We need a small electric two-finger parallel gripper for our bench-top pick-and-place machines. Customers want machines without compressed air, and the gripper is the last thing on them that still needs it. Think 2,000 a year. I'd like to build it for about €130 each, so let that weigh when you decide how things are made and what we buy in.

It should open and close by 10 mm in total, at up to 40 mm/s, and press with 100 N at each jaw, right out to the ends of the fingers. Parts weigh up to 0.5 kg and some are slippery. It will cycle every few seconds, two shifts a day, indoors at 0 to 40 °C, and IP40 is enough. If the power goes, the part must stay gripped, and an operator must then be able to free it by hand. The machine gives you 24 V DC at 2 A at most, plus plain 24 V on/off signals: open, close, enable, and one status line back. There's no space for a separate controller box.

It hangs fingers down on a moving axis, so keep it under 650 g, within 75 x 50 mm in plan and 120 mm tall, not counting the cable. It has to bolt to the brackets we already have: two M5 threads 22 mm apart with two M4 threads 8 mm below them, on front and back, and four M4 on 22 x 8 mm on both sides. Our fingertips bolt on with two M4, 9 mm apart, the lower one 4.5 mm from the finger's end, and they want the finger faces 33 mm apart when open.

## Design

I start with the grip. Two faces at 100 N each, on a slippery part with a friction of 0.1, hold 2 × 100 × 0.1 = 20 N, four times the weight of 0.5 kg. So 100 N is a sensible figure, and the worst case is that force at the very end of a finger. The other hard demands are holding without power and the 120 mm of height, which must also take the electronics.

**Turning one motor into two jaws**

The obvious layout is one screw along the jaws, left-handed at one end and right-handed at the other. The guide is about 62 mm long and the motor 36 mm between its outer cap faces, so in line they take 98 mm against 75. Folding the motor up needs a belt, two pulleys and more bearings. I stand the motor upright over the jaws instead. Its screw pulls a nut upward, and a pin across the nut turns two bell cranks whose tips push the jaws together.

Each crank has 13.5 mm from pivot to tip and swings 10.7° either side of vertical, so a jaw moves 2 × 13.5 × sin 10.7° = 5 mm. The pivots stand 14 mm from the axis, and the nut travels 14 × tan 21.3° = 5.5 mm. The load peaks near the closed end, at about 2 × 100 × 13.3 / 14 = 190 N at the nut. I take 205 N with friction in the pins.

**A screw that doesn't run back**

A ball screw would be efficient, but it runs back when the power goes, and a brake costs money and height. A plain Tr10 x 2 screw in a bronze nut has a lead angle of 4.0° and locks down to a friction of about 0.07. I expect 0.13 when greased. A two-start thread of 4 mm lead would need 0.14 to lock, so it loses.

The torque is 205 N × 4.5 mm × tan(4.05° + 7.7°) = 0.19 N m. A full stroke in 0.25 s takes 2.7 turns, or about 660 rpm. A 42 mm two-phase stepper gives 0.25 N m there and holds 0.36, without a reducer. Torque goes roughly with the square of the frame, so a 28 mm motor of this length would hold 0.36 × (28/42)² = 0.16 N m, which is too little. At full output the shaft takes 0.25 × 69 = 17 W and the windings 2 × 1.5² × 2 = 9 W, together 1.1 A at 24 V.

A catalogue motor with a plain shaft needs a coupling to the screw. Even a short one of 18 mm takes my 109 mm stack to 127. So I buy the wound stator and the rotor pack, and make the shaft and caps myself. The lead screw goes straight into the rotor shaft, centred by a 5 mm spigot and held by an M4 tail with thread locker. A 608 bearing takes the thrust. The collars of shaft and screw clamp its inner ring; front cap and body clamp its outer ring, which also centres the motor. The grip pulls that ring down onto the body, so the motor screws don't carry it. A 688 floats at the rear, with a wave washer for preload.

A stepper that slips a pole can't set a force. I put a ring magnet on the shaft's rear end, read it from the underside of the board and commutate from it, so the phase current sets the grip. The jaws meet the part at 8 mm/s, because the rotor's energy adds to the grip, and then the current rises.

**Keeping the jaws from jamming**

The part pushes at the fingertip and the crank pushes 25.2 mm higher, so each jaw is tilted by 2.5 N m. On a plain slide 23.7 mm long that means about 160 N at each end, and at a friction of 0.15 it eats 2 × 160 × 0.15 = 48 N, half the grip. So the jaws run on balls: two rows of seven, 3 mm in diameter, on each jaw. The end balls take about 40 N upright, 56 N along their 45° contact, and I allow 70 N with the slight preload. I estimate 2.0 GPa there, against 3.9 GPa for a dent. Rail and jaws are stainless 420, milled soft, hardened where the balls run, then ground in the raceways. Pins in the rail keep jaws and balls together while the guide is off the body.

**Body, caps and electronics**

The body is milled from 6061-T6. It has threads on four sides and bores that must line up, so a casting would still need most of that machining. At 46 x 43 mm its mounting faces stand clear of the 42.3 mm motor. Two pockets under the motor take out about 11 g.

The caps and the finned cover are a different case. They are shallow, with draft, and little but their fits and screw holes needs cutting, so the cost target makes them A380 die castings and not milled blocks. The housing round the board is moulded in glass-filled PBT. Cranks are milled in 16MnCr5 and case-hardened; nut, screw and shaft are turned.

The driver sits on the motor's back. On the gripper's front face it would make the whole about 58 mm deep, over the 50 allowed. On its side it would fit, but the encoder would need a second board and the phases would need leads. Here four pins on the stator plug straight into the board. The chopper's heat goes through a soft pad into the fins. Eight wires leave by one latched plug, and no cable crosses a moving joint.

**Putting it together**

The rotor goes into the front cap with its bearing, and the lead screw is turned in with a key at each end. Stator, insulating sheet, washer and rear cap follow, with two tie screws. The rotor is magnetised in the closed motor, and only then is the encoder magnet glued on. Housing, board and cover go on under two long screws, so the board can be changed without opening the motor.

The nut and both cranks are joined by their pin, lowered into the upturned body and pinned there. The guide follows, with the crank tips in the jaws' pockets. Then the motor's screw is run into the nut and four screws go in from below, beside the rail. Screw, linkage and raceways are greased at assembly.

**Check against the brief**

- Stroke 10 mm and faces 33 mm apart when open: met.
- Speed: met as an average of 40 mm/s over the stroke, before ramps. The slow approach to the part adds time.
- Grip of 100 N to the finger ends: met by calculation, 0.19 N m needed against 0.25. Fingertips that reach lower must grip less, in proportion.
- Payload 0.5 kg: met at a friction of 0.1, with a factor of 4.
- Part held without power: met by calculation at 0.13 friction, where the screw needs 0.07 to lock. There is no brake and shaking can ease the grip, so that is to be tested.
- Release by hand: met. A 2.5 mm key takes out a screw between the fins and turns the rotor.
- Supply and signals: met, about 1.1 A of the 2 A allowed. The eight wires are two for supply, three inputs with their common, and a status pair; the driver is on board, so there is no separate box. The controller's program isn't part of this design, and homing, speed and grip control wait for it.
- Size: met, 65.2 x 43 x 109 mm against 75 x 50 x 120, with the ball stops' screw heads at full opening.
- Mass: met. The nominal figure is 500 g; my sum of the pieces is about a tenth higher, still under 650.
- Bracket and fingertip threads: met. Front and back have two M5 22 mm apart and two M4 8 mm below them, both sides have four M4 on 22 x 8 mm, and each finger has two M4 at 4.5 and 13.5 mm from its end.
- IP40, 0 to 40 °C and two-shift duty: to be tested. There are no seals, and wear and heat are unproven. Before release I have to work out the nut's wear and the raceways' life at that duty, and how hot the windings and the chopper get at 40 °C.
- €130: not costed; that takes quotes for the pieces at 2,000 a year. The cast caps and cover, the bought stator and rotor packs and the plain screw without a brake serve it.

One weak spot remains. A 608 at the narrow end of its width tolerance keeps about 0.09 mm of room between cap and body. The grip and the washer both hold it down, but an opening load above the washer's 17 N or so can lift the rotor by that much. This gripper is for gripping inward, but the point stays open: the body's recess needs a shim matched to the ring's measured width, which isn't in the model yet.

design.py (build123d, millimetres) builds the pieces and their assembly, and ends with product, the parts list, where each made piece names the folder of its shop programs. Its other words: bodies: what moves as one, the first standing still; joins: how the copies of a body hold; joints: a tree, each at 0 in the pose drawn; flexible: thin and springy; stops: copies that meet at the end of a range; loops: pins that close a linkage; couples: gears, screws, belts and cables; cables: drawn only; order: each copy with the way it comes from, and how far; show: about six seconds of the product at work; stands: false if it is held, hung or bolted down; mounted: what a wall, door or bench holds; along: threaded on before the wire is fixed; part_of: the larger machine; yearly: how many are made in a year; spec: the ratings, loads, sizes and flows of such a product; drives: what moves each axis; tools: tool points with their payload. Part 1 of 2:

FILE: design.py
"""Electric parallel gripper: a 42 mm stepper with its driver, a lead screw, two bell cranks and ball-guided jaws.

10 mm stroke, 100 N, 24 V. It hangs fingers down, fully open, with z = 0 at the finger tips.
"""

from math import asin, cos, degrees, radians, sin, sqrt, tan

from build123d import *


# ---- Ratings
STROKE = 10  # both jaws together
GRIP_N = 100
GAP_SPEED = 40  # mm/s
LEAD = 2
JAW_TRAVEL = STROKE / 2

# ---- Metric threads: pitch and tap drill
PITCH = {1.6: 0.35, 3: 0.5, 4: 0.7, 5: 0.8}
TAP_DRILL = {1.6: 1.25, 3: 2.5, 4: 3.3, 5: 4.2}
CLEAR_M3 = 3.2  # ISO 273, fine
CBORE_M3 = 5.8
LEAD_IN = 0.3

# ---- Heights of the stack
FINGER_L, RAIL_H, BODY_H, FRONT_H, STACK_H, REAR_H, HOUSING_H = 20.5, 9, 28, 8.5, 18, 9.5, 6.5
Z_RAIL = FINGER_L
Z_BODY = Z_RAIL + RAIL_H
Z_MOTOR = Z_BODY + BODY_H
Z_STACK = Z_MOTOR + FRONT_H
Z_REAR = Z_STACK + STACK_H
Z_HOUSING = Z_REAR + REAR_H
Z_COVER = Z_HOUSING + HOUSING_H
Z_ROTOR = Z_STACK + STACK_H / 2

# ---- Guide rail and balls
RAIL_L, RAIL_W, RAIL_EDGE = 62, 24, 0.3
SIDE_GROOVE_Z, SIDE_GROOVE_R, SIDE_GROOVE_DEPTH = 4.3, 1, 0.35
CHANNEL_W, CHANNEL_H = 14.5, 6
BALL_D, BALLS_IN_ROW = 3, 7  # a row is 2.7 shorter than its jaw, and so has room to roll half the jaw's travel
BALL_Y, BALL_Z = 7, 2.7  # ball centres, from the rail's underside
ARCH_R, CONTACT = 1.6, 45  # gothic-arch raceways: the full grip at the finger tips puts 70 N and 2.0 GPa on the end balls, and 3.9 GPa would dent them
ARCH_OFFSET = (ARCH_R - BALL_D / 2) * sin(radians(CONTACT))  # from a ball's centre to that of a flank, across and up
RACE_LEAD_IN, RACE_LEAD_L = 0.2, 0.6  # at both ends of each raceway
WINDOW_L, WINDOW_W, WINDOW_R = 11, 5.8, 1.6  # for the levers
RAIL_SCREWS = [(sx * 17.5, sy * 5.3) for sx in (1, -1) for sy in (1, -1)]
RAIL_DOWELS = [(s * 9, s * 5.5) for s in (1, -1)]
RAIL_SCREW_L, DOWEL_L, PIN_D, PIN_PRESS, PIN_SLIP_D = 25, 8, 3, 0.02, 3.02
PIN_PRESS_D = PIN_D - PIN_PRESS
STOP_PIN_X, STOP_PIN_D, STOP_PIN_L = 21.5, 2.5, 5  # pressed flush with the rail's seat, it keeps a jaw and its balls in while the guide is off the body

# ---- Jaws and ball stops
OPEN_GAP, FINGER_T, FINGER_W = 33, 7.5, 10
FINGER_HOLES = (4.5, 13.5)
FINGER_EDGE, FINGER_ROOT_R = 0.3, 0.5
JAW_X = (OPEN_GAP + FINGER_T) / 2
SLIDE_L, SLIDE_W, SLIDE_H = 23.7, 13.5, 5.4  # the part of the jaw inside the rail; it passes 0.6 under the tips of the rail screws
SLIDE_X = -1.3  # its middle, from the finger's
POCKET_L, POCKET_W, POCKET_DEPTH, POCKET_R, POCKET_FLOOR_R = 4.1, 7.6, 3.2, 1.1, 1  # for the lever's tip
STOP_T, STOP_W, STOP_H, STOP_EAR, STOP_HOLE_D = 0.5, 14.1, 5.2, 8.6, 1.8
STOP_SCREW_Y, STOP_SCREW_L, STOP_TAP, STOP_DRILL = 2.2, 3, 3.1, 4.1
TRACK_W, TRACK_DEPTH = 3.1, 1.7  # for the stop pin, with 0.3 to spare at each end of the stroke
TRACK_X = STOP_PIN_X - JAW_X + JAW_TRAVEL / 2

# ---- Levers
PIVOT_X, PIVOT_Z = 14, 38.5
ARM, TIP_D, LEVER_T = 13.5, 4, 5  # from pivot to tip
HUB_R, ARM_W, NECK_W, LEVER_FILLET = 3.5, 5, 3, 2.1
EYE_R, EYE_W, EYE_FROM, EYE_TO = 3, 3.1, 13.9, 15.2  # a closed slot, so that the lever stays on the cross pin; its ends lie along the arm
LAP_FROM, LAP_T = 9, 2.4  # the two eyes lie side by side on one pin
PIVOT_BORE, PIVOT_LEAD_IN, PIVOT_L = 3.03, 0.5, 20
SWING = 2 * degrees(asin(JAW_TRAVEL / 2 / ARM))
NUT_TRAVEL = PIVOT_X * tan(radians(SWING))
TIP = (-JAW_TRAVEL / 2, -ARM * cos(radians(SWING / 2)))  # with the eye level and the gripper closed
POCKET_X = PIVOT_X + JAW_TRAVEL / 2 - JAW_X
Z_NUT = PIVOT_Z - NUT_TRAVEL  # the cross pin, with the gripper open
OVERTRAVEL = 0.15

# ---- Nut and lead screw, Tr10 x 2 to ISO 2904. Its lead angle of 4.0 degrees locks it down to a friction of 0.07
TR_D, TR_PITCH_D, TR_ROOT_D, TR_NUT_BORE, TR_NUT_D, TR_ANGLE = 10, 9, 7.5, 8, 10.5, 30
TR_SCREW_FLAT, TR_NUT_FLAT = 0.7, 0.6  # widths at the roots, which leave 0.1 of backlash
NUT_BORE, NUT_D, NUT_TOP, NUT_FOOT, NUT_SLOT_TOP = 14, 13.95, 15.5, 3.35, 6  # from the cross pin
NUT_RELIEF_D, NUT_RELIEF_L, CROSS_PIN_L, SLOT_W = 10.6, 3, 18, 5.2
Z_SCREW, NECK_D, NECK_L = 42, 7.4, 3
COLLAR_D, COLLAR_T = 10.6, 1  # it clamps the fixed bearing's inner ring to the rotor shaft
SPIGOT_D, SPIGOT_PLAY, SPIGOT_L = 5, 0.02, 4.5  # it centres the screw in the shaft
TAIL_D, TAIL_L, TAIL_RELIEF_D, TAIL_RELIEF_L = 4, 8.5, 3, 1.5
KEY_AF, KEY_DEPTH, KEY_DRILL, KEY_DRILL_DEPTH = 2.5, 3, 2.6, 4  # sockets for an ISO 2936 key in the screw's tip and the shaft's rear end

# ---- Body
BODY_W, BODY_D, BODY_CORNER, BODY_EDGE = 46, 43, 5, 0.3  # all four mounting faces stand clear of the motor
BEVEL_H, BEVEL_IN = 6.5, 2.6
MOUNT_X, MOUNT_ROWS = 11, (23, 15)
FRONT_THREADS, SIDE_THREADS = (5, 4), (4, 4)  # the back and the left side are the same
MOUNT_DEPTH = {5: (7, 8.5), 4: (6, 7.5)}  # thread and drill
PIVOT_ENTRY_D, PIVOT_ENTRY_L = 3.4, 11
KNOCK_OUT_D, PIN_SEAT = 2, 0.1  # a pin's chamfer seats this far down the drill's cone; the pivots can be driven out from the back
SLOT_L, SLOT_DEPTH = 39.8, 12.7  # for the levers; its ends and its roof nest their hubs
KEYWAY_L, KEYWAY_W = 21.4, 3.1  # for the ends of the cross pin
KEYWAY_DEPTH = PIVOT_Z + PIN_D / 2 + OVERTRAVEL - Z_BODY
DOWEL_DEPTH = 5.2
HOLLOW_Y, HOLLOW, HOLLOW_DEPTH = 16, (14.4, 7), 22  # two pockets under the motor save weight
MOTOR_SCREW_L, MOTOR_SCREW_SEAT, RAIL_SCREW_SEAT = 20, 11.3, 22  # motor and tie screws share the front cap's threads, with 1.2 between their tips

# ---- Motor caps. NEMA 17 face: M3 on a 31 square; the fixed bearing's outer ring is its pilot, 22 x 2
FRAME, FRAME_CORNER, FRAME_BLEND, BOLT = 42.3, 3.5, 1.5, 31 / 2
PILOT_H, FIT = 2, 0.04
NIP = 0.03  # the body's recess is this much shallower, so that the motor screws clamp that ring between cap and body
RECESS_DEPTH = PILOT_H - NIP
BOLTS = [(sx * BOLT, sy * BOLT) for sx in (1, -1) for sy in (1, -1)]
LONG_BOLTS = [(x, y) for x, y in BOLTS if x == y]
SHORT_BOLTS = [(x, y) for x, y in BOLTS if x != y]
DRAFT, CORE_DRAFT, STOCK, CAST_R = 1.5, 4, 0.4, 0.8
CAP_EDGE = 0.6
WELL_APOTHEM, WELL_R, FRONT_WELL, REAR_WELL = 18.9, 2, 5, 5.4  # room for the coils
BOSS_D, SPIGOT_H, BOSS_RELIEF_D = 26.4, 1, 21
BEARING_BORE = 8
FIXED_D, FIXED_W, FIXED_RACE = 22, 7, (12.5, 15, 4, 7)  # 608: inner ring, pitch circle, ball and count. It takes the screw's thrust both ways, 0.15 of its static rating at the full grip
BEARING_D, BEARING_W, BEARING_RACE = 16, 5, (10.6, 12, 2.4, 10)  # 688, floating in the rear cap
SHOULDER_D, REAR_HOLE_D = 19.4, 11.6
TIE_SEAT, TIE_CBORE_D, TIE_HOLE_D, SHORT_TIE_L, LONG_TIE_L = 6, 5.9, 3.3, 28, 38  # tie screws are sold in these lengths between the ISO steps
LEAD_Y, LEAD_SLOT = 16, (12.2, 4.4)  # where the phase pins come up
TAIL_ROOM, TAIL_ROOM_DEPTH = (20, 4.4), 1.2  # under the header's solder joints
WAVE_D, WAVE_BORE, WAVE_T, WAVE_GAP, WAVE_SQUEEZE = 15.7, 12.5, 0.2, 0.6, 0.2  # it preloads the bearings with 17 N, and carries no thrust

# ---- Wound stator and rotor pack
STACK_W, STACK_D, STACK_BLEND, SHEET_T, SHEET_ROLL = 42, 50, 2, 0.5, 14
STATOR_BORE, YOKE_APOTHEM, POLES, POLE_W, SHOE_W, SHOE_BACK = 25.2, 18.2, 8, 3.6, 8.6, 13.9
POLE_TEETH, ROTOR_TEETH, TOOTH_GAP, TOOTH_DEPTH = 6, 50, 0.9, 0.6
LINER_T, FORMER_H, FLANGE_W, COIL_BUILD = 0.5, 4.2, 9.6, 3.1
LINK_BOARD, INSULATOR_T, INSULATOR_BORE = (12, 4.2, 0.8), 0.25, 27.4
ROTOR_D, CUP_H, CUP_GAP, MAGNET_D, MAGNET_H = 25, 7, 0.5, 21, 3
ROTOR_L = 2 * CUP_H + CUP_GAP
SEAT_D, SEAT_PRESS, JOURNAL_PRESS = 10, 0.03, 0.005
SHAFT_COLLAR_D, SHAFT_SHOULDER_D, SHOULDER_L = 11.8, 9.8, 3.75  # the collar stops the rotor pack and the fixed bearing, the shoulder the rear bearing
UNDERCUT_W, UNDERCUT_DEPTH = 1, 0.15  # it clears the grinding wheel at each shoulder
NOSE_BACK, SHAFT_TAP, SHAFT_DRILL = 0.3, 14, 16  # the shaft ends short of the inner ring's face
ENCODER_D, ENCODER_BORE, ENCODER_H, ENCODER_CLEAR, STUB_PLAY = 10, 5, 3, 0.5, 0.04  # the ring magnet on the shaft's rear end
Z_FRONT_BEARING = Z_MOTOR - PILOT_H
Z_REAR_BEARING = Z_ROTOR + ROTOR_L / 2 + SHOULDER_L
Z_ENCODER = Z_REAR_BEARING + BEARING_W + ENCODER_CLEAR
Z_SHAFT = Z_FRONT_BEARING + NOSE_BACK
SHAFT_STEPS = [z - Z_SHAFT for z in (Z_FRONT_BEARING + FIXED_W, Z_ROTOR - ROTOR_L / 2, Z_ROTOR + ROTOR_L / 2, Z_REAR_BEARING, Z_ENCODER)]
SHAFT_L = Z_ENCODER + ENCODER_H - Z_SHAFT
SPIGOT_AT = Z_FRONT_BEARING - Z_SCREW
TAIL_AT = SPIGOT_AT + SPIGOT_L
TR_L = SPIGOT_AT - COLLAR_T - NECK_L

# ---- Driver housing, board and finned cover
WALL, MOULD_DRAFT, HOUSING_EDGE = 1.5, 0.5, 0.4
SHELF_H, SHELF_FROM, PEG_D, PEG_H, PLUG_IN_D, PLUG_IN_H = 1.5, 12, 2.4, 3.3, 5.9, 0.8
BOARD_W, BOARD_CORNER, BOARD_T, BOARD_HOLE_D, BOARD_PEG_D = 38, 2.3, 1.6, 3.2, 2.6
KEY_HOLE_D = 3.4  # on the motor's axis, for the key that opens the jaws by hand
Z_BOARD = Z_HOUSING + SHELF_H
Z_PARTS = Z_BOARD + BOARD_T
CHIP_AT, CHIP_SIZE, PAD_W, PAD_R, PAD_T, PAD_SQUEEZE = (0, 9), (9.7, 4.4, 1.1), 5, 0.5, 1.5, 0.4
PHASES, PHASE_PITCH, PHASE_SOCKET, PHASE_PLUG, PHASE_PIN_L, FUNNEL = 4, 2, (8.4, 2.4, 4.3), (8, 2, 1.5), 3.4, 0.5  # a board-to-board pair
HEADER_Y, HEADER, WIRE_PITCH, WIRE_D = -16.6, (20, 5, 3.2), 2, 1.5
PLUG, PLUG_PLAY = (20, 3.9, 6.4), 0.1
POST_SQUARE, POST_L, SOLDER_TAIL, TAIL_HOLE_D = 0.5, 4, 2.4, 0.8  # the contacts, and their tails through the board
LATCH_W, LATCH_T, LATCH_H, CATCH_Z, BARB = 14, 0.7, 5.6, 4.2, 0.35  # the header's friction lock
COVER_W, COVER_CORNER, COVER_WALL = 38.8, 2.6, 1.5
BLOCK_D, BLOCK_H, FIN_H, FINS, FIN_PITCH, FIN_T, FIN_DRAFT, FIN_R = 31, 4.5, 4.5, 9, 4.6, 1.3, 3, 0.5
HEAD_ROOM, HEADER_GAP, SHORT_FINS, SHORT_FIN_Y = 3.2, 0.3, 3, -10.5
NOTCH_BACK = HEADER_Y + HEADER[1] / 2 + HEADER_GAP
POST_D, HEAT_POST_D, CORNER_WALL = 6.4, 6, 1.2
BLANK_D, BLANK_L, BLANK_BOSS_D, BLANK_CORE_D, BLANK_ROOM = 4, 5, 8, 3, 9  # the screw that shuts the key's way through the cover

UP = (Align.CENTER, Align.CENTER, Align.MIN)
DOWN = (Align.CENTER, Align.CENTER, Align.MAX)


def slope(height, angle):
    return height * tan(radians(angle))


def cut_square(width, corner, depth=None, blend=0):
    """A square or rectangle with its corners cut at 45 degrees."""
    with BuildSketch(mode=Mode.PRIVATE) as outline:
        Rectangle(width, depth or width)
        chamfer(outline.vertices(), corner)
        if blend:
            fillet(outline.vertices(), blend)
    return outline.sketch


def octagon(apothem, radius=0):
    with BuildSketch(mode=Mode.PRIVATE) as outline:
        RegularPolygon(apothem, POLES, major_radius=False, rotation=180 / POLES)
        if radius:
            fillet(outline.vertices(), radius)
    return outline.sketch


def slot(length, width, turn=0):
    with BuildSketch(mode=Mode.PRIVATE) as outline:
        SlotOverall(length, width, rotation=turn)
    return outline.sketch


def rounded(length, width, radius):
    with BuildSketch(mode=Mode.PRIVATE) as outline:
        RectangleRounded(length, width, radius)
    return outline.sketch


def turned(*points):
    """The solid of a half section (radius, z) about z."""
    with BuildPart(mode=Mode.PRIVATE) as solid:
        with BuildSketch(Plane.XZ):
            Polygon(*points, align=None)
        revolve(axis=Axis.Z)
    return solid.part


def drilled(d, depth, mouth=LEAD_IN, point=140):
    """A blind hole from z = 0 down, with its lead-in and the drill's point."""
    return turned((0, 0), (d / 2 + mouth, 0), (d / 2, -mouth), (d / 2, -depth), (0, -depth - slope(d / 2, 90 - point / 2)))


def tapped(d, thread, drill, mouth=LEAD_IN):
    """A blind tapped hole from z = 0 down."""
    core = TAP_DRILL[d] / 2
    return turned((0, 0), (d / 2 + mouth, 0), (d / 2, -mouth), (d / 2, -thread), (core, -thread), (core, -drill), (0, -drill - slope(core, 20)))


def through(d, depth, mouth=LEAD_IN, far_mouth=0):
    """A through hole from z = 0 down, with a lead-in at one end or at both."""
    far = [(d / 2, far_mouth - depth)] if far_mouth else []
    return turned((0, 0), (d / 2 + mouth, 0), (d / 2, -mouth), *far, (d / 2 + far_mouth, -depth), (0, -depth))


def flared(outline, depth):
    """A pocket from z = 0 down, with a lead-in round its mouth."""
    with BuildPart(mode=Mode.PRIVATE) as pocket:
        extrude(outline, -depth)
        with BuildSketch():
            add(outline)
            offset(amount=LEAD_IN)
        extrude(amount=-LEAD_IN, taper=45)
    return pocket.part


def key_socket():
    """A broached hexagon in a drilled hole, from z = 0 down."""
    with BuildPart(mode=Mode.PRIVATE) as socket:
        add(drilled(KEY_DRILL, KEY_DRILL_DEPTH, point=118))
        with BuildSketch():
            RegularPolygon(KEY_AF / 2, 6, major_radius=False)
        extrude(amount=-KEY_DEPTH)
    return socket.part


def thread_turn(root_d, open_d, flat):
    """One turn of a right-hand trapezoidal groove, flat wide at root_d and open at open_d."""
    wide = flat + 2 * slope(abs(open_d - root_d) / 2, TR_ANGLE / 2)
    with BuildPart(mode=Mode.PRIVATE) as groove:
        with BuildLine():
            Helix(LEAD, LEAD, TR_PITCH_D / 2)
        with BuildSketch(Plane.XZ):
            corners = [(root_d / 2, flat / 2), (root_d / 2, -flat / 2), (open_d / 2, -wide / 2), (open_d / 2, wide / 2)]
            Polygon(*corners, align=None)
        sweep(is_frenet=True)
    return groove.part


def raceway(length, way):
    """A gothic arch along x, round balls whose centres lie on that axis. Its apex looks toward way along y, and its ends flare."""
    end, mouth = length / 2, ARCH_R + RACE_LEAD_IN
    flank = turned((0, -end), (mouth, -end), (ARCH_R, RACE_LEAD_L - end), (ARCH_R, end - RACE_LEAD_L), (mouth, end), (0, end))
    with BuildPart(mode=Mode.PRIVATE) as groove:
        for s, mode in ((1, Mode.ADD), (-1, Mode.INTERSECT)):
            with Locations(Plane((0, -way * ARCH_OFFSET, s * ARCH_OFFSET), x_dir=(0, -way, 0), z_dir=(1, 0, 0))):
                add(flank, mode=mode)
    return groove.part


def mount_holes():
    """The plane at the mouth of each mounting hole in the body, and its thread."""
    faces = [((0, s, 0), BODY_D / 2, FRONT_THREADS) for s in (-1, 1)] + [((s, 0, 0), BODY_W / 2, SIDE_THREADS) for s in (-1, 1)]
    return [(Plane((nx * far + ny * across, ny * far + nx * across, z), z_dir=(nx, ny, 0)), d)
            for (nx, ny, _), far, threads in faces for z, d in zip(MOUNT_ROWS, threads) for across in (-MOUNT_X, MOUNT_X)]


# ---------------------------------------------------------------- Body, guide and linkage

def make_body():
    with BuildPart() as body:
        extrude(cut_square(BODY_W, BODY_CORNER, BODY_D), BODY_H)
        with BuildSketch(Plane.YZ):
            Polygon((BODY_D / 2 - BEVEL_IN, 0), (BODY_D / 2, 0), (BODY_D / 2, BEVEL_H), align=None)
            mirror(about=Plane.YZ)
        extrude(amount=BODY_W / 2, both=True, mode=Mode.SUBTRACT)
        chamfer(body.edges().group_by(Axis.Z)[-1], BODY_EDGE)
        # Recess for the fixed bearing, the bore that guides the nut, the levers' slot and the keyways
        with Locations((0, 0, BODY_H)):
            add(through(FIXED_D, RECESS_DEPTH), mode=Mode.SUBTRACT)
        with Locations(Rot(180, 0, 0)):
            add(through(NUT_BORE, BODY_H), mode=Mode.SUBTRACT)
            add(flared(slot(SLOT_L, SLOT_W), SLOT_DEPTH), mode=Mode.SUBTRACT)
            add(flared(slot(KEYWAY_L, KEYWAY_W, 90), KEYWAY_DEPTH), mode=Mode.SUBTRACT)
        with BuildSketch(Plane.XY.offset(BODY_H)):
            with Locations((0, HOLLOW_Y), (0, -HOLLOW_Y)):
                SlotOverall(*HOLLOW)
        extrude(amount=-HOLLOW_DEPTH, mode=Mode.SUBTRACT)
        # Pivot bores, opened out at the front; each pin is pressed home on the bore's floor
        with Locations(*[Plane((s * PIVOT_X, -BODY_D / 2, PIVOT_Z - Z_BODY), z_dir=(0, -1, 0)) for s in (1, -1)]):
            add(drilled(PIVOT_ENTRY_D, PIVOT_ENTRY_L, 0.1), mode=Mode.SUBTRACT)
            add(drilled(PIN_PRESS_D, (BODY_D + PIVOT_L) / 2 - PIN_SEAT, 0.1), mode=Mode.SUBTRACT)
            Cylinder(KNOCK_OUT_D / 2, BODY_D, align=DOWN, mode=Mode.SUBTRACT)
        # The motor's screws go in from below, the rail's from above
        with Locations(*[Plane((x, y, 0), z_dir=(0, 0, -1)) for x, y in BOLTS]):
            CounterBoreHole(CLEAR_M3 / 2, CBORE_M3 / 2, MOTOR_SCREW_SEAT)
        with Locations(*[(x, y, BODY_H) for x, y in RAIL_SCREWS]):
            CounterBoreHole(CLEAR_M3 / 2, CBORE_M3 / 2, BODY_H - RAIL_SCREW_SEAT)
        with Locations(*[Plane((x, y, 0), z_dir=(0, 0, -1)) for x, y in RAIL_DOWELS]):
            add(drilled(PIN_PRESS_D, DOWEL_DEPTH - PIN_SEAT), mode=Mode.SUBTRACT)
        for mouth, d in mount_holes():
            with Locations(mouth):
                add(tapped(d, *MOUNT_DEPTH[d]), mode=Mode.SUBTRACT)
    return body.part


def make_guide_rail():
    with BuildPart() as rail:
        Box(RAIL_L, RAIL_W, RAIL_H, align=UP)
        chamfer(rail.edges().filter_by(Plane.XY), RAIL_EDGE)
        with BuildSketch(Plane.YZ):
            Rectangle(CHANNEL_W, CHANNEL_H, align=(Align.CENTER, Align.MIN))
            with Locations(*[(s * (RAIL_W / 2 + SIDE_GROOVE_R - SIDE_GROOVE_DEPTH), SIDE_GROOVE_Z) for s in (1, -1)]):
                Circle(SIDE_GROOVE_R)
        extrude(amount=RAIL_L / 2, both=True, mode=Mode.SUBTRACT)
        for s in (1, -1):
            with Locations((0, s * BALL_Y, BALL_Z)):
                add(raceway(RAIL_L, s), mode=Mode.SUBTRACT)
        with Locations((PIVOT_X, 0, RAIL_H), (-PIVOT_X, 0, RAIL_H)):
            add(flared(rounded(WINDOW_L, WINDOW_W, WINDOW_R), RAIL_H - CHANNEL_H), mode=Mode.SUBTRACT)
        with Locations((STOP_PIN_X, 0, RAIL_H), (-STOP_PIN_X, 0, RAIL_H)):
            add(through(STOP_PIN_D - PIN_PRESS, RAIL_H - CHANNEL_H, 0.15), mode=Mode.SUBTRACT)
        with Locations(*[(x, y, RAIL_H) for x, y in RAIL_SCREWS]):
            add(through(3, RAIL_H - CHANNEL_H, 0.15), mode=Mode.SUBTRACT)
        with Locations(*[(x, y, RAIL_H) for x, y in RAIL_DOWELS]):
            add(through(PIN_SLIP_D, RAIL_H - CHANNEL_H), mode=Mode.SUBTRACT)
    return rail.part


def make_jaw():
    """The finger stands on z = 0, and its gripping face looks toward -x."""
    with BuildPart() as jaw:
        with BuildSketch(Plane.YZ.offset(SLIDE_X)):
            with Locations((0, FINGER_L)):
                Rectangle(SLIDE_W, SLIDE_H, align=(Align.CENTER, Align.MIN))
        extrude(amount=SLIDE_L / 2, both=True)
        for s in (1, -1):
            with Locations((SLIDE_X, s * BALL_Y, FINGER_L + BALL_Z)):
                add(raceway(SLIDE_L, -s), mode=Mode.SUBTRACT)
        extrude(cut_square(FINGER_T, FINGER_EDGE, FINGER_W), FINGER_L)
        fillet([e for e in jaw.edges().filter_by_position(Axis.Z, FINGER_L, FINGER_L) if abs(e.center().X) < FINGER_T and abs(e.center().Y) <= FINGER_W / 2], FINGER_ROOT_R)
        chamfer(jaw.edges().group_by(Axis.Z)[0], FINGER_EDGE / 2)
        with Locations((POCKET_X, 0, FINGER_L + SLIDE_H)):
            add(flared(rounded(POCKET_L, POCKET_W, POCKET_R), POCKET_DEPTH), mode=Mode.SUBTRACT)
        fillet(jaw.edges(Select.LAST).group_by(Axis.Z)[0], POCKET_FLOOR_R)
        with Locations((TRACK_X, 0, FINGER_L + SLIDE_H)):
            add(flared(slot(JAW_TRAVEL + TRACK_W, TRACK_W), TRACK_DEPTH), mode=Mode.SUBTRACT)
        with Locations(*[Plane((FINGER_T / 2, 0, z), z_dir=(1, 0, 0)) for z in FINGER_HOLES]):
            add(through(4, FINGER_T, 0.15, 0.15), mode=Mode.SUBTRACT)
        with Locations(*[Plane((SLIDE_X + n * SLIDE_L / 2, s * STOP_SCREW_Y, FINGER_L + BALL_Z), z_dir=(n, 0, 0)) for n in (1, -1) for s in (1, -1)]):
            add(tapped(1.6, STOP_TAP, STOP_DRILL, 0.1), mode=Mode.SUBTRACT)
    return jaw.part


def ball_stop_outline():
    """The plate fills the rail's channel, and its ears reach into the raceways."""
    half = [(STOP_W / 2, -STOP_H / 2), (STOP_W / 2, STOP_W / 2 - STOP_EAR), (STOP_EAR, 0), (STOP_W / 2, STOP_EAR - STOP_W / 2), (STOP_W / 2, STOP_H / 2)]
    return half + [(-x, -y) for x, y in half]


def make_ball_stop():
    with BuildPart() as stop:
        with BuildSketch() as outline:
            Polygon(*ball_stop_outline(), align=None)
            fillet(outline.vertices(), STOP_T)
            with Locations((STOP_SCREW_Y, 0), (-STOP_SCREW_Y, 0)):
                Circle(STOP_HOLE_D / 2, mode=Mode.SUBTRACT)
        extrude(amount=STOP_T)
    return stop.part


def lever_eye(width):
    with BuildSketch(mode=Mode.PRIVATE) as eye:
        with Locations((-(EYE_FROM + EYE_TO) / 2, 0)):
            SlotCenterToCenter(EYE_TO - EYE_FROM, width)
    return eye.sketch


def lever_outline():
    """The bell crank about its pivot: the eye toward -x, the tip toward -y."""
    with BuildSketch(mode=Mode.PRIVATE) as outline:
        Circle(HUB_R)
        Rectangle(EYE_FROM, ARM_W, align=(Align.MAX, Align.CENTER))
        add(lever_eye(2 * EYE_R))
        with Locations(Rot(0, 0, -SWING / 2)):
            Polygon((-ARM_W / 2, 0), (-NECK_W / 2, TIP_D / 2 - ARM), (-NECK_W / 2, -ARM), (NECK_W / 2, -ARM), (NECK_W / 2, TIP_D / 2 - ARM), (ARM_W / 2, 0), align=None)
        with Locations(TIP):
            Circle(TIP_D / 2)
    with BuildSketch(mode=Mode.PRIVATE) as blended:
        add(outline.sketch)
        offset(amount=LEVER_FILLET)
        offset(amount=-LEVER_FILLET)
    return blended.sketch


def make_lever():
    with BuildPart() as lever:
        extrude(lever_outline(), LEVER_T / 2, both=True)
        with Locations((-LAP_FROM, 0, LAP_T - LEVER_T / 2)):
            Box(EYE_TO, 4 * EYE_R, LEVER_T, align=(Align.MAX, Align.CENTER, Align.MIN), mode=Mode.SUBTRACT)
        with Locations((0, 0, LAP_T - LEVER_T / 2), Plane((0, 0, -LEVER_T / 2), x_dir=(1, 0, 0), z_dir=(0, 0, -1))):
            add(flared(lever_eye(EYE_W), LAP_T / 2), mode=Mode.SUBTRACT)
        with Locations((0, 0, LEVER_T / 2)):
            add(through(PIVOT_BORE, LEVER_T, PIVOT_LEAD_IN, PIVOT_LEAD_IN), mode=Mode.SUBTRACT)
    return lever.part


def make_drive_nut():
    """The origin is the middle of the cross pin."""
    r, bore, relief, relief_from = NUT_D / 2, TR_NUT_BORE / 2, NUT_RELIEF_D / 2, NUT_SLOT_TOP - NUT_RELIEF_L
    with BuildPart() as nut:
        add(turned((bore, -NUT_FOOT), (r - LEAD_IN, -NUT_FOOT), (r, LEAD_IN - NUT_FOOT), (r, NUT_TOP - 2 * LEAD_IN), (r - 2 * LEAD_IN, NUT_TOP),
                   (bore + LEAD_IN, NUT_TOP), (bore, NUT_TOP - LEAD_IN), (bore, NUT_SLOT_TOP), (relief, NUT_SLOT_TOP), (relief, relief_from), (bore, relief_from)))
        groove = thread_turn(TR_NUT_D, TR_NUT_BORE - 0.4, TR_NUT_FLAT)
        for z in range(NUT_SLOT_TOP - LEAD, int(NUT_TOP) + LEAD, LEAD):
            with Locations((0, 0, z)):
                add(groove, mode=Mode.SUBTRACT)
        with Locations(Plane((0, 0, -NUT_FOOT), x_dir=(1, 0, 0), z_dir=(0, 0, -1))):
            add(flared(slot(2 * NUT_D, SLOT_W), NUT_FOOT + NUT_SLOT_TOP), mode=Mode.SUBTRACT)
        with Locations(Plane((0, -r, 0), z_dir=(0, -1, 0))):
            add(through(PIN_PRESS_D, NUT_D, PIVOT_LEAD_IN), mode=Mode.SUBTRACT)
    return nut.part


def lead_screw_section():
    """Radius and z from the tip: thread, neck, collar, spigot, relief and M4 tail."""
    ramp, spigot, end = slope((TR_D - NECK_D) / 2, 30), (SPIGOT_D - SPIGOT_PLAY) / 2, TAIL_AT + TAIL_L
    return [(0, 0), (NECK_D / 2, 0), (TR_D / 2, ramp), (TR_D / 2, TR_L - ramp), (NECK_D / 2, TR_L), (NECK_D / 2, TR_L + NECK_L), (COLLAR_D / 2, TR_L + NECK_L), (COLLAR_D / 2, SPIGOT_AT),
            (spigot, SPIGOT_AT), (spigot, TAIL_AT - LEAD_IN), (spigot - LEAD_IN, TAIL_AT),
            (TAIL_RELIEF_D / 2, TAIL_AT), (TAIL_RELIEF_D / 2, TAIL_AT + TAIL_RELIEF_L), (TAIL_D / 2, TAIL_AT + TAIL_RELIEF_L),
            (TAIL_D / 2, end - 0.5), (TAIL_D / 2 - 0.5, end), (0, end)]


def make_lead_screw():
    with BuildPart() as screw:
        add(turned(*lead_screw_section()))
        groove = thread_turn(TR_ROOT_D, TR_D + 0.4, TR_SCREW_FLAT)
        for z in range(-LEAD, int(TR_L), LEAD):
            with Locations((0, 0, z)):
                add(groove, mode=Mode.SUBTRACT)
        with Locations(Rot(180, 0, 0)):
            add(key_socket(), mode=Mode.SUBTRACT)
    return screw.part


# ---------------------------------------------------------------- Motor

def make_rotor_shaft():
    journal, seat, stub = (BEARING_BORE + JOURNAL_PRESS) / 2, (SEAT_D + SEAT_PRESS) / 2, (ENCODER_BORE - STUB_PLAY) / 2
    collar, shoulder, core, mouth = SHAFT_COLLAR_D / 2, SHAFT_SHOULDER_D / 2, TAP_DRILL[TAIL_D] / 2, SPIGOT_L + 1
    collar_from, seat_from, seat_to, rear_from, stub_from = SHAFT_STEPS
    with BuildPart() as shaft:
        add(turned((0, 0), (journal - LEAD_IN, 0), (journal, LEAD_IN), (journal, collar_from), (collar, collar_from), (collar, seat_from), (seat, seat_from),
                   (seat, seat_to), (shoulder, seat_to + 2 * LEAD_IN), (shoulder, rear_from), (journal, rear_from), (journal, stub_from - LEAD_IN), (journal - LEAD_IN, stub_from),
                   (stub, stub_from), (stub, SHAFT_L - LEAD_IN), (stub - LEAD_IN, SHAFT_L), (0, SHAFT_L)))
        for r, z in ((journal, collar_from - UNDERCUT_W), (seat, seat_from), (journal, rear_from)):
            add(turned((r - UNDERCUT_DEPTH, z), (collar, z), (collar, z + UNDERCUT_W), (r - UNDERCUT_DEPTH, z + UNDERCUT_W)), mode=Mode.SUBTRACT)
        # Centring bore and thread for the lead screw
        add(turned((0, 0), (SPIGOT_D / 2 + LEAD_IN, 0), (SPIGOT_D / 2, LEAD_IN), (SPIGOT_D / 2, mouth), (TAIL_D / 2, mouth), (TAIL_D / 2, SHAFT_TAP), (core, SHAFT_TAP),
                   (core, SHAFT_DRILL), (0, SHAFT_DRILL + slope(core, 20))), mode=Mode.SUBTRACT)
        # A key holds the shaft while the screw goes in; through the cover and the board, it opens the jaws by hand
        with Locations((0, 0, SHAFT_L)):
            add(key_socket(), mode=Mode.SUBTRACT)
    return shaft.part


def cap_casting(height, well):
    """What both caps share as cast. The face toward the stator is z = 0, and the cap lies above it."""
    boss = BOSS_D / 2
    with BuildPart(mode=Mode.PRIVATE) as cap:
        with BuildSketch(Plane.XY.offset(-STOCK)):
            add(cut_square(FRAME, FRAME_CORNER, blend=FRAME_BLEND))
        extrude(amount=height + STOCK, taper=DRAFT)
        with BuildSketch(Plane.XY.offset(-STOCK)):
            add(octagon(WELL_APOTHEM, WELL_R))
        extrude(amount=well + STOCK, taper=CORE_DRAFT, mode=Mode.SUBTRACT)
        add(turned((0, -SPIGOT_H), (boss - slope(well + SPIGOT_H, DRAFT * 2), -SPIGOT_H), (boss, well), (0, well)))
        fillet(cap.edges().filter_by_position(Axis.Z, well, well), CAST_R)
    return cap.part


def stator_seat():
    """What is cut from a cap's inner side: the face for the stator, and the spigot for its bore."""
    spigot = (STATOR_BORE - FIT) / 2
    return turned((spigot - LEAD_IN, -SPIGOT_H), (FRAME, -SPIGOT_H), (FRAME, 0), (spigot, 0), (spigot, LEAD_IN - SPIGOT_H))


def outer_rim(cap, z):
    return cap.edges().filter_by(GeomType.CIRCLE).filter_by_position(Axis.Z, z, z).sort_by(SortBy.RADIUS)[-1]


FIXED_SHOULDER = Z_STACK - Z_FRONT_BEARING - FIXED_W
REAR_SEAT = (Z_REAR_BEARING - Z_REAR, Z_REAR_BEARING + BEARING_W + WAVE_GAP - Z_REAR)


def front_cap_casting():
    face, floor = FRONT_H + STOCK, FIXED_SHOULDER + STOCK
    hole, seat = SHOULDER_D / 2 - STOCK, FIXED_D / 2 - STOCK
    with BuildPart(mode=Mode.PRIVATE) as cap:
        add(cap_casting(face, FRONT_WELL))
        chamfer(cap.faces().sort_by(Axis.Z)[-1].outer_wire().edges(), CAP_EDGE + STOCK)
        add(turned((0, -SPIGOT_H), (hole, -SPIGOT_H), (hole - slope(floor + SPIGOT_H, CORE_DRAFT), floor), (seat - slope(face - floor, CORE_DRAFT), floor), (seat, face), (0, face)), mode=Mode.SUBTRACT)
        fillet(outer_rim(cap, floor), CAST_R * 0.75)
    return cap.part


def make_front_cap():
    """The fixed bearing goes in from the mounting face, up to a shoulder."""
    with BuildPart() as cap:
        add(front_cap_casting())
        add(stator_seat(), mode=Mode.SUBTRACT)
        split(bisect_by=Plane.XY.offset(FRONT_H), keep=Keep.BOTTOM)
        Hole(SHOULDER_D / 2)
        with Locations((0, 0, FRONT_H)):
            add(through(FIXED_D, FRONT_H - FIXED_SHOULDER), mode=Mode.SUBTRACT)
        with Locations(*[(x, y, FRONT_H) for x, y in BOLTS]):
            add(through(3, FRONT_H, 0.15, 0.15), mode=Mode.SUBTRACT)
    return cap.part


def rear_cap_casting():
    relief, seat, hole = BOSS_RELIEF_D / 2, BEARING_D / 2 - STOCK, REAR_HOLE_D / 2
    seat_from, floor = REAR_SEAT[0], REAR_SEAT[1] - STOCK
    with BuildPart(mode=Mode.PRIVATE) as cap:
        add(cap_casting(REAR_H, REAR_WELL))
        add(turned((0, -SPIGOT_H), (relief + slope(seat_from + SPIGOT_H, 2 * CORE_DRAFT), -SPIGOT_H), (relief, seat_from), (seat, seat_from),
                   (seat - slope(floor - seat_from, CORE_DRAFT), floor), (hole, floor), (hole - slope(REAR_H - floor, CORE_DRAFT), REAR_H), (0, REAR_H)), mode=Mode.SUBTRACT)
        fillet([outer_rim(cap, z) for z in (seat_from, floor)], CAST_R * 0.75)
        fillet(cap.faces().sort_by(Axis.Z)[-1].outer_wire().edges(), CAP_EDGE)
        # Cored: the slot for the phase pins, the room under the header, and the wells for the heads of the short tie screws
        with BuildSketch(Plane.XY.offset(REAR_H)):
            with Locations((0, LEAD_Y)):
                SlotOverall(*LEAD_SLOT)
        extrude(amount=REAR_WELL - CAST_R - REAR_H, taper=2 * DRAFT, mode=Mode.SUBTRACT)
        with BuildSketch(Plane.XY.offset(REAR_H)):
            with Locations((0, HEADER_Y)):
                SlotOverall(*TAIL_ROOM)
        extrude(amount=-TAIL_ROOM_DEPTH, taper=3 * CORE_DRAFT, mode=Mode.SUBTRACT)
        fillet(cap.edges(Select.LAST).group_by(Axis.Z)[0], CAST_R)
        with Locations(*[(x, y, TIE_SEAT) for x, y in SHORT_BOLTS]):
            Cone(TIE_CBORE_D / 2, TIE_CBORE_D / 2 + slope(REAR_H - TIE_SEAT, CORE_DRAFT), REAR_H - TIE_SEAT, align=UP, mode=Mode.SUBTRACT)
    return cap.part


def make_rear_cap():
    with BuildPart() as cap:
        add(rear_cap_casting())
        add(stator_seat(), mode=Mode.SUBTRACT)
        with Locations(Plane((0, 0, REAR_SEAT[0]), z_dir=(0, 0, -1))):
            add(through(BEARING_D, REAR_SEAT[1] - REAR_SEAT[0]), mode=Mode.SUBTRACT)
        with Locations(*BOLTS):
            Cylinder(TIE_HOLE_D / 2, REAR_H, align=UP, mode=Mode.SUBTRACT)
    return cap.part


def poles():
    with BuildSketch(mode=Mode.PRIVATE) as section:
        with PolarLocations(SHOE_BACK, POLES):
            Rectangle(YOKE_APOTHEM - SHOE_BACK, POLE_W, align=(Align.MIN, Align.CENTER))
            Rectangle(SHOE_W / 4, SHOE_W, align=(Align.MAX, Align.CENTER))
        Circle(STATOR_BORE / 2, mode=Mode.SUBTRACT)
    return section.sketch


def make_stator_stack():
    """Sheets of electrical steel, each with the rolled and the torn edge that the die leaves. The origin is the stack's middle."""
    with BuildPart(mode=Mode.PRIVATE) as sheet:
        with BuildSketch() as outline:
            Rectangle(STACK_W, STACK_W)
            Circle(STACK_D / 2, mode=Mode.INTERSECT)
            fillet(outline.vertices(), STACK_BLEND)
        extrude(amount=SHEET_T / 2, both=True, taper=SHEET_ROLL)
    with BuildPart() as stack:
        with Locations(*[(0, 0, (k + 0.5) * SHEET_T - STACK_H / 2) for k in range(round(STACK_H / SHEET_T))]):
            add(sheet.part)
        with BuildSketch():
            add(octagon(YOKE_APOTHEM))
            add(poles(), mode=Mode.SUBTRACT)
            for k in range(POLE_TEETH - 1):
                with PolarLocations(STATOR_BORE / 2, POLES, (k + 1 - POLE_TEETH / 2) * 360 / ROTOR_TEETH):
                    Rectangle(2 * TOOTH_DEPTH, TOOTH_GAP)
            with Locations(*BOLTS):
                Circle(TIE_HOLE_D / 2)
        extrude(amount=STACK_H / 2, both=True, mode=Mode.SUBTRACT)
    return stack.part


def make_coil_former():
    """It lines one half of the stator's slots, and its flanges hold the end turns."""
    with BuildPart() as former:
        with BuildSketch(Plane.XY.offset(LINER_T / 2)):
            add(octagon(YOKE_APOTHEM))
            add(octagon(YOKE_APOTHEM - LINER_T), mode=Mode.SUBTRACT)
            with PolarLocations(SHOE_BACK, POLES):
                Rectangle(LINER_T, FLANGE_W, align=(Align.MIN, Align.CENTER))
        extrude(amount=STACK_H / 2 + FORMER_H - LINER_T / 2)
        with BuildSketch(Plane.XY.offset(LINER_T / 2)):
            with PolarLocations(SHOE_BACK, POLES):
                Rectangle(YOKE_APOTHEM - SHOE_BACK, POLE_W + 2 * LINER_T, align=(Align.MIN, Align.CENTER))
        extrude(amount=STACK_H / 2 + LINER_T / 2)
        extrude(poles(), STACK_H / 2, mode=Mode.SUBTRACT)
    return former.part


def make_coil():
    """The winding of the pole that lies along +x."""
    wide, high = POLE_W + 2 * LINER_T, STACK_H + 2 * LINER_T
    with BuildPart() as coil:
        with BuildSketch(Plane.YZ.offset(SHOE_BACK + LINER_T)):
            RectangleRounded(wide + 2 * COIL_BUILD, high + 2 * COIL_BUILD, COIL_BUILD)
            Rectangle(wide, high, mode=Mode.SUBTRACT)
        extrude(amount=YOKE_APOTHEM - SHOE_BACK - 2 * LINER_T)
        fillet([e for face in coil.faces().filter_by(Axis.X) for e in face.outer_wire().edges()], 1)
    return coil.part


def make_link_board():
    """Where the coil ends meet the four phase pins."""
    with BuildPart() as board:
        Box(*LINK_BOARD, align=UP)
    return board.part


def make_insulating_sheet():
    with BuildPart() as sheet:
        with BuildSketch():
            add(octagon(YOKE_APOTHEM, WELL_R))
            Circle(INSULATOR_BORE / 2, mode=Mode.SUBTRACT)
            Rectangle(LINK_BOARD[0] + 1, FRAME, align=(Align.CENTER, Align.MIN), mode=Mode.SUBTRACT)
        extrude(amount=INSULATOR_T)
    return sheet.part


def make_rotor_cup():
    """The origin is the rotor's middle."""
    with BuildPart() as cup:
        with BuildSketch(Plane.XY.offset(CUP_GAP / 2)):
            Circle(ROTOR_D / 2)
            Circle(SEAT_D / 2, mode=Mode.SUBTRACT)
            with PolarLocations(ROTOR_D / 2, ROTOR_TEETH):
                Rectangle(2 * TOOTH_DEPTH, TOOTH_GAP, mode=Mode.SUBTRACT)
        extrude(amount=CUP_H)
        Cylinder(MAGNET_D / 2, MAGNET_H, mode=Mode.SUBTRACT)
    return cup.part


def make_ring(outer, bore, height):
    with BuildPart() as ring:
        Cylinder(outer / 2, height, align=UP)
        Hole(bore / 2)
    return ring.part


def make_bearing_inner(width, inner_d, pitch_d, ball_d, balls):
    with BuildPart() as ring:
        add(make_ring(inner_d, BEARING_BORE, width))
        with Locations((0, 0, width / 2)):
            Torus(pitch_d / 2, ball_d / 2 + 0.02, mode=Mode.SUBTRACT)
    return ring.part


def make_bearing_outer(outer_d, width, inner_d, pitch_d, ball_d, balls):
    """With its balls and both shields."""
    r, race, shield, face = outer_d / 2, pitch_d / 2 + 0.3 * ball_d, inner_d / 2 + 0.1, width / 2
    half = [(race, face - 0.6), (shield, face - 0.6), (shield, face - 0.3), (race, face - 0.3), (race, face), (r - 0.2, face), (r, face - 0.2)]
    with BuildPart() as ring:
        with Locations((0, 0, face)):
            add(turned(*half, *[(x, -z) for x, z in reversed(half)]))
            with PolarLocations(pitch_d / 2, balls, 10):
                Sphere(ball_d / 2, rotation=(0, 0, 180))
    return ring.part


def make_wave_washer():
    """Three waves. It stands higher than its gap, and so preloads both bearings."""
    rise = WAVE_GAP + WAVE_SQUEEZE - WAVE_T
    rims = [Edge.make_spline([Vector(d / 2 * cos(radians(a)), d / 2 * sin(radians(a)), rise * (1 - cos(radians(3 * a))) / 2) for a in range(0, 360, 10)], periodic=True, parameters=list(range(37)))
            for d in (WAVE_BORE, WAVE_D)]
    with BuildPart() as washer:
        add(Solid.extrude(Face.make_surface_from_curves(*rims), (0, 0, WAVE_T)))
    return washer.part


# ---------------------------------------------------------------- Driver

def make_driver_housing():
    inside = FRAME - 2 * WALL
    with BuildPart() as housing:
        extrude(cut_square(FRAME, FRAME_CORNER, blend=FRAME_BLEND), HOUSING_H, taper=MOULD_DRAFT)
        fillet(housing.edges().group_by(Axis.Z)[-1], HOUSING_EDGE)
        with BuildSketch(Plane.XY.offset(HOUSING_H)):
            add(cut_square(inside, FRAME_CORNER - WALL * (2 - sqrt(2))))
        extrude(amount=SHELF_H - HOUSING_H, taper=MOULD_DRAFT, mode=Mode.SUBTRACT)
        fillet(housing.edges().filter_by_position(Axis.Z, SHELF_H, SHELF_H), HOUSING_EDGE)
        # The floor is open, but for shelves that carry the board in the corners
        with BuildSketch(Plane.XY.offset(SHELF_H)) as opening:
            Rectangle(2 * SHELF_FROM, BOARD_W)
            Rectangle(BOARD_W, 2 * SHELF_FROM)
            fillet(opening.vertices(), 2)
        extrude(amount=-SHELF_H, taper=2 * MOULD_DRAFT, mode=Mode.SUBTRACT)
        # Pegs find the board before the phase pins enter; the spigots under them sit in the rear cap's screw wells
        with Locations(*[(x, y, SHELF_H) for x, y in SHORT_BOLTS]):
            Cone(PEG_D / 2, PEG_D / 2 - slope(PEG_H, DRAFT), PEG_H, align=UP)
        chamfer(housing.edges(Select.LAST).group_by(Axis.Z)[-1], LEAD_IN)
        with Locations(*SHORT_BOLTS):
            Cone(PLUG_IN_D / 2 - slope(PLUG_IN_H, 10), PLUG_IN_D / 2, PLUG_IN_H, align=DOWN)
        with Locations(*LONG_BOLTS):
            Cone(TIE_HOLE_D / 2, TIE_HOLE_D / 2 + slope(SHELF_H, DRAFT), SHELF_H, align=UP, mode=Mode.SUBTRACT)
    return housing.part


def board_outline():
    return cut_square(BOARD_W, BOARD_CORNER)


def make_driver_board():
    with BuildPart() as board:
        extrude(board_outline(), BOARD_T)
        Hole(KEY_HOLE_D / 2)
        with Locations(*LONG_BOLTS):
            Hole(BOARD_HOLE_D / 2)
        with Locations(*SHORT_BOLTS):
            Hole(BOARD_PEG_D / 2)
        for y, pitch, ways in ((HEADER_Y, WIRE_PITCH, len(WIRES)), (LEAD_Y, PHASE_PITCH, PHASES)):
            with Locations((0, y)):
                with GridLocations(pitch, 0, ways, 1):
                    Hole(TAIL_HOLE_D / 2)
    return board.part


def cover_hollow(more=0):
    """The outline of the room under the fins. It stops short of the header and the four posts."""
    wall = COVER_WALL - more
    between_posts = 2 * (BOLT - HEAD_ROOM - CORNER_WALL + more)
    with BuildSketch(mode=Mode.PRIVATE) as hollow:
        Rectangle(COVER_W - 2 * wall, between_posts)
        Rectangle(between_posts, BLOCK_D / 2 - wall, align=(Align.CENTER, Align.MIN))
        fillet(hollow.vertices(), 1.2)
    return hollow.sketch

def cover_casting():
    """The flange's top is z = 0, flush with the housing's rim."""
    top, head = BLOCK_H + FIN_H, BOLT - HEAD_ROOM
    base = Plane.XY.offset(-COVER_WALL)
    with BuildSketch(mode=Mode.PRIVATE) as notch:
        with Locations((0, NOTCH_BACK)):
            RectangleRounded(HEADER[0] + 2 * HEADER_GAP, COVER_W, FIN_R, align=(Align.CENTER, Align.MAX))
    with BuildSketch(mode=Mode.PRIVATE) as screw_room:
        with Locations(*[(s * (head + BOLT), s * (head + BOLT)) for s in (1, -1)]):
            RectangleRounded(2 * BOLT, 2 * BOLT, HEAD_ROOM)
    with BuildPart(mode=Mode.PRIVATE) as cover:
        with BuildSketch(base):
            add(cut_square(COVER_W, COVER_CORNER))
            add(notch.sketch, mode=Mode.SUBTRACT)
        extrude(amount=COVER_WALL, taper=DRAFT)
        with BuildSketch(base):
            Rectangle(COVER_W, BLOCK_D)
            add([notch.sketch, screw_room.sketch], mode=Mode.SUBTRACT)
        extrude(amount=top + COVER_WALL, taper=DRAFT)
        # Gaps between the fins; the middle fins stand back from the plug and from the blanking screw
        with BuildSketch(Plane.XZ) as gaps:
            with Locations((0, top)):
                with GridLocations(FIN_PITCH, 0, FINS - 1, 1):
                    Trapezoid(FIN_PITCH - FIN_T, FIN_H, 90 - FIN_DRAFT, rotation=180, align=(Align.CENTER, Align.MIN))
            fillet(gaps.vertices().group_by(Axis.Y)[0], FIN_R)
        extrude(amount=COVER_W / 2, both=True, mode=Mode.SUBTRACT)
        with BuildSketch(Plane.YZ):
            Polygon((-COVER_W / 2, BLOCK_H), (SHORT_FIN_Y, BLOCK_H), (SHORT_FIN_Y + slope(FIN_H, FIN_DRAFT), top), (-COVER_W / 2, top), align=None)
            with Locations((0, BLOCK_H)):
                Trapezoid(BLANK_ROOM + 2 * slope(FIN_H, FIN_DRAFT), FIN_H, 90 - FIN_DRAFT, rotation=180, align=(Align.CENTER, Align.MAX))
        extrude(amount=SHORT_FINS * FIN_PITCH / 2, both=True, mode=Mode.SUBTRACT)
        fillet(cover.edges().group_by(Axis.Z)[-1].filter_by(Axis.Y), FIN_R - 0.1)
        # The hollow over the board's parts
        with BuildSketch(base):
            add(cover_hollow())
        extrude(amount=BLOCK_H, taper=CORE_DRAFT, mode=Mode.SUBTRACT)
        # Four posts clamp the board, and one reaches down to the chopper's pad
        post = Z_COVER - COVER_WALL - Z_PARTS
        with Locations(*[(x, y, -COVER_WALL) for x, y in BOLTS]):
            Cone(POST_D / 2 - slope(post, CORE_DRAFT), POST_D / 2, post, align=DOWN)
        heat_post = Z_COVER + BLOCK_H - COVER_WALL - (Z_PARTS + CHIP_SIZE[2] + PAD_T - PAD_SQUEEZE)
        with Locations((*CHIP_AT, BLOCK_H - COVER_WALL)):
            Cone(HEAT_POST_D / 2, HEAT_POST_D / 2 + slope(heat_post, CORE_DRAFT), heat_post, align=DOWN)
        boss = BLANK_L - COVER_WALL
        with Locations((0, 0, BLOCK_H - COVER_WALL)):
            Cone(BLANK_BOSS_D / 2 - slope(boss, CORE_DRAFT), BLANK_BOSS_D / 2, boss, align=DOWN)
        fillet(cover.edges().filter_by_position(Axis.Z, BLOCK_H - COVER_WALL, BLOCK_H - COVER_WALL), FIN_R)
        with Locations((0, 0, BLOCK_H)):
            Cone(BLANK_CORE_D / 2, BLANK_CORE_D / 2 - slope(BLANK_L, CORE_DRAFT), BLANK_L, align=DOWN, mode=Mode.SUBTRACT)
        for places, depth in ((LONG_BOLTS, post + COVER_WALL), (SHORT_BOLTS, post)):
            with Locations(*[(x, y, Z_PARTS - Z_COVER) for x, y in places]):
                Cone(TIE_HOLE_D / 2 + slope(depth, CORE_DRAFT), TIE_HOLE_D / 2, depth, align=UP, mode=Mode.SUBTRACT)
    return cover.part


def make_finned_cover():
    with BuildPart() as cover:
        add(cover_casting())
        with Locations((0, 0, BLOCK_H)):
            add(through(BLANK_D, BLANK_L, 0.15), mode=Mode.SUBTRACT)
    return cover.part


def make_thermal_pad():
    with BuildPart() as pad:
        with BuildSketch():
            RectangleRounded(PAD_W, PAD_W, PAD_R)
        extrude(amount=PAD_T)
    return pad.part


def make_chopper():
    """HTSSOP-28, with its rows of legs toward -y and +y."""
    with BuildPart() as chip:
        Box(*CHIP_SIZE, align=UP)
        with GridLocations(0.65, CHIP_SIZE[1] + 1, 14, 2):
            Box(0.25, 1, 0.5, align=UP)
    return chip.part


def make_header():
    """A wafer with a row of square posts. Its back wall springs over the plug's ramp, and keys the plug."""
    wall = HEADER[1] / 2 - LATCH_T
    with BuildPart() as header:
        Box(*HEADER, align=UP)
        fillet(header.edges().filter_by(Axis.Z), 0.3)
        with Locations((0, 0, -SOLDER_TAIL)):
            with GridLocations(WIRE_PITCH, 0, len(WIRES), 1):
                Box(POST_SQUARE, POST_SQUARE, SOLDER_TAIL + HEADER[2] + POST_L, align=UP)
        with BuildSketch(Plane.YZ):
            with Locations((wall, HEADER[2])):
                Polygon((0, 0), (LATCH_T, 0), (LATCH_T, LATCH_H), (0, LATCH_H), (-BARB, CATCH_Z), (0, CATCH_Z - BARB), align=None)
        extrude(amount=LATCH_W / 2, both=True)
    return header.part


def make_plug():
    """The origin is the middle of the row of contacts, which lies toward the back."""
    back, top = PLUG[1] - HEADER[1] / 2, CATCH_Z - PLUG_PLAY / 2
    with BuildPart() as plug:
        with Locations((0, back - PLUG[1] / 2)):
            Box(*PLUG, align=UP)
        fillet(plug.edges().filter_by(Axis.Z), 0.3)
        with BuildSketch(Plane.YZ):
            Polygon((back, 0), (back + BARB, 1), (back + BARB, top - BARB), (back, top), align=None)
        extrude(amount=LATCH_W / 2, both=True)
        with GridLocations(WIRE_PITCH, 0, len(WIRES), 1):
            Box(POST_SQUARE + PLUG_PLAY, POST_SQUARE + PLUG_PLAY, POST_L + 0.3, align=UP, mode=Mode.SUBTRACT)
            with Locations((0, 0, PLUG[2])):
                Box(WIRE_D + 0.1, WIRE_D + 0.1, 1.5, align=DOWN, mode=Mode.SUBTRACT)
    return plug.part


def make_phase_socket():
    """It hangs under the board, whose underside is z = 0. Funnels lead the pins into its contacts."""
    with BuildPart() as socket:
        Box(*PHASE_SOCKET, align=DOWN)
        with GridLocations(PHASE_PITCH, 0, PHASES, 1):
            Box(POST_SQUARE, POST_SQUARE, SOLDER_TAIL, align=UP)
            with Locations((0, 0, -PHASE_SOCKET[2])):
                Box(POST_SQUARE, POST_SQUARE, PHASE_PIN_L, align=UP, mode=Mode.SUBTRACT)
        with BuildSketch(Plane.XY.offset(-PHASE_SOCKET[2])):
            with GridLocations(PHASE_PITCH, 0, PHASES, 1):
                Rectangle(POST_SQUARE + 2 * FUNNEL, POST_SQUARE + 2 * FUNNEL)
        extrude(amount=FUNNEL, taper=45, mode=Mode.SUBTRACT)
    return socket.part


def make_phase_plug():
    """Four square pins that stand on the stator's link board."""
    with BuildPart() as plug:
        Box(*PHASE_PLUG, align=UP)
        with GridLocations(PHASE_PITCH, 0, PHASES, 1):
            Box(POST_SQUARE, POST_SQUARE, PHASE_PLUG[2] + PHASE_PIN_L, align=UP)
    return plug.part


# ---------------------------------------------------------------- Standard parts

def make_cap_screw(length):
    """ISO 4762, M3."""
    with BuildPart() as screw:
        add(turned((0, -length), (1.15, -length), (1.5, 0.35 - length), (1.5, 0), (2.75, 0), (2.75, 2.7), (2.45, 3), (0, 3)))
        with BuildSketch(Plane.XY.offset(3)):
            RegularPolygon(1.25, 6, major_radius=False)
        extrude(amount=-1.6, mode=Mode.SUBTRACT)
    return screw.part


def make_pan_screw(d, length, head_d, head_h):
    """ISO 7045."""
    with BuildPart() as screw:
        Cylinder(head_d / 2, head_h, align=UP)
        fillet(screw.edges().sort_by(Axis.Z)[-1], head_h / 2)
        Cylinder(d / 2, length, align=DOWN)
        chamfer(screw.edges().sort_by(Axis.Z)[0], d / 8)
        with BuildSketch(Plane.XY.offset(head_h)):
            Rectangle(d, d / 4)
            Rectangle(d / 4, d)
        extrude(amount=-head_h / 2, mode=Mode.SUBTRACT)
    return screw.part


def make_button_screw(length):
    """ISO 7380, M4."""
    with BuildPart() as screw:
        with BuildSketch(Plane.XZ):
            with BuildLine():
                Polyline((1.55, 2.2), (0, 2.2), (0, -length), (1.55, -length), (2, 0.45 - length), (2, 0), (3.8, 0), (3.8, 0.35))
                RadiusArc((1.55, 2.2), (3.8, 0.35), 4.2)
            make_face()
        revolve(axis=Axis.Z)
        with BuildSketch(Plane.XY.offset(2.2)):
            RegularPolygon(KEY_AF / 2, 6, major_radius=False)
        extrude(amount=-1.4, mode=Mode.SUBTRACT)
    return screw.part


def make_dowel(length, d=PIN_D):
    with BuildPart() as dowel:
        Cylinder(d / 2, length, align=UP)
        chamfer(dowel.edges().filter_by(GeomType.CIRCLE), d / 10)
    return dowel.part


def make_ball():
    with BuildPart() as ball:
        Sphere(BALL_D / 2)
    return ball.part


# ---------------------------------------------------------------- Assembly

# Colour, and how far the loose end leans along x and y
WIRES = [("#d8202c", -3.4, 0), ("#202022", -3.2, 0.4), ("#e8c81e", 0, -0.4), ("#128a52", -4.4, 3.4), ("#234a82", -3.2, 1.8), ("#ece8ee", -2, 0), ("#e8743c", -1.8, 0), ("#84504c", -1, 0)]
SIDES = [Rot(0, 0, 0), Rot(0, 0, 180)]  # right, left
FLIP = Rot(180, 0, 0)
Z_BALLS = Z_RAIL + BALL_Z
Z_FORMER = Z_REAR + FORMER_H
Z_PLUG = Z_PARTS + HEADER[2]
Z_PLUG_TOP = Z_PLUG + PLUG[2]
SCREW_PHASE = (Z_SCREW - Z_NUT + LEAD / 2) * 360 / LEAD  # turns the screw's thread into the nut's
TURNS = NUT_TRAVEL / LEAD * 360

if __name__ == "__main__":
    jaw, ball_stop, lever, ball = make_jaw(), make_ball_stop(), make_lever(), make_ball()
    former, coil, cup = make_coil_former(), make_coil(), make_rotor_cup()
    stop_screw, tie_screw = make_pan_screw(1.6, STOP_SCREW_L, 3.2, 1.3), make_pan_screw(3, SHORT_TIE_L, 5.6, 2.4)
    rail_screw, motor_screw, cover_screw = make_cap_screw(RAIL_SCREW_L), make_cap_screw(MOTOR_SCREW_L), make_cap_screw(LONG_TIE_L)
    pivot_pin, dowel, stop_pin = make_dowel(PIVOT_L), make_dowel(DOWEL_L), make_dowel(STOP_PIN_L, STOP_PIN_D)
    jaw_ends = [side * Plane((JAW_X + SLIDE_X + n * SLIDE_L / 2, 0, Z_BALLS), x_dir=(0, 1, 0), z_dir=(n, 0, 0)).location for side in SIDES for n in (-1, 1)]
    ball_row = [JAW_X + SLIDE_X - SLIDE_L / 2 + (k + 0.5) * SLIDE_L / BALLS_IN_ROW for k in range(BALLS_IN_ROW)]
    assembly = Compound(children=[
        Pos(0, 0, Z_BODY) * make_body(),  # Body-1
        Pos(0, 0, Z_RAIL) * make_guide_rail(),  # Guide rail-1
        *[side * Pos(JAW_X, 0, 0) * jaw for side in SIDES],  # Jaw
        *[end * ball_stop for end in jaw_ends],  # Ball stop
        *[end * Pos(s * STOP_SCREW_Y, 0, STOP_T) * stop_screw for end in jaw_ends for s in (1, -1)],  # Stop screw
        *[side * Pos(x, s * BALL_Y, Z_BALLS) * ball for side in SIDES for x in ball_row for s in (1, -1)],  # Ball
        *[side * Pos(STOP_PIN_X, 0, Z_BODY - STOP_PIN_L) * stop_pin for side in SIDES],  # Stop pin
        *[Pos(x, y, Z_BODY + DOWEL_DEPTH - DOWEL_L) * dowel for x, y in RAIL_DOWELS],  # Rail dowel
        *[Pos(x, y, Z_BODY + RAIL_SCREW_SEAT) * rail_screw for x, y in RAIL_SCREWS],  # Rail screw
        *[side * Pos(PIVOT_X, 0, PIVOT_Z) * Rot(0, -SWING, 0) * Rot(90, 0, 0) * lever for side in SIDES],  # Lever
        *[side * Pos(PIVOT_X, PIVOT_L / 2, PIVOT_Z) * Rot(90, 0, 0) * pivot_pin for side in SIDES],  # Pivot pin
        Pos(0, 0, Z_NUT) * make_drive_nut(),  # Drive nut-1
        Pos(0, CROSS_PIN_L / 2, Z_NUT) * Rot(90, 0, 0) * make_dowel(CROSS_PIN_L),  # Cross pin-1
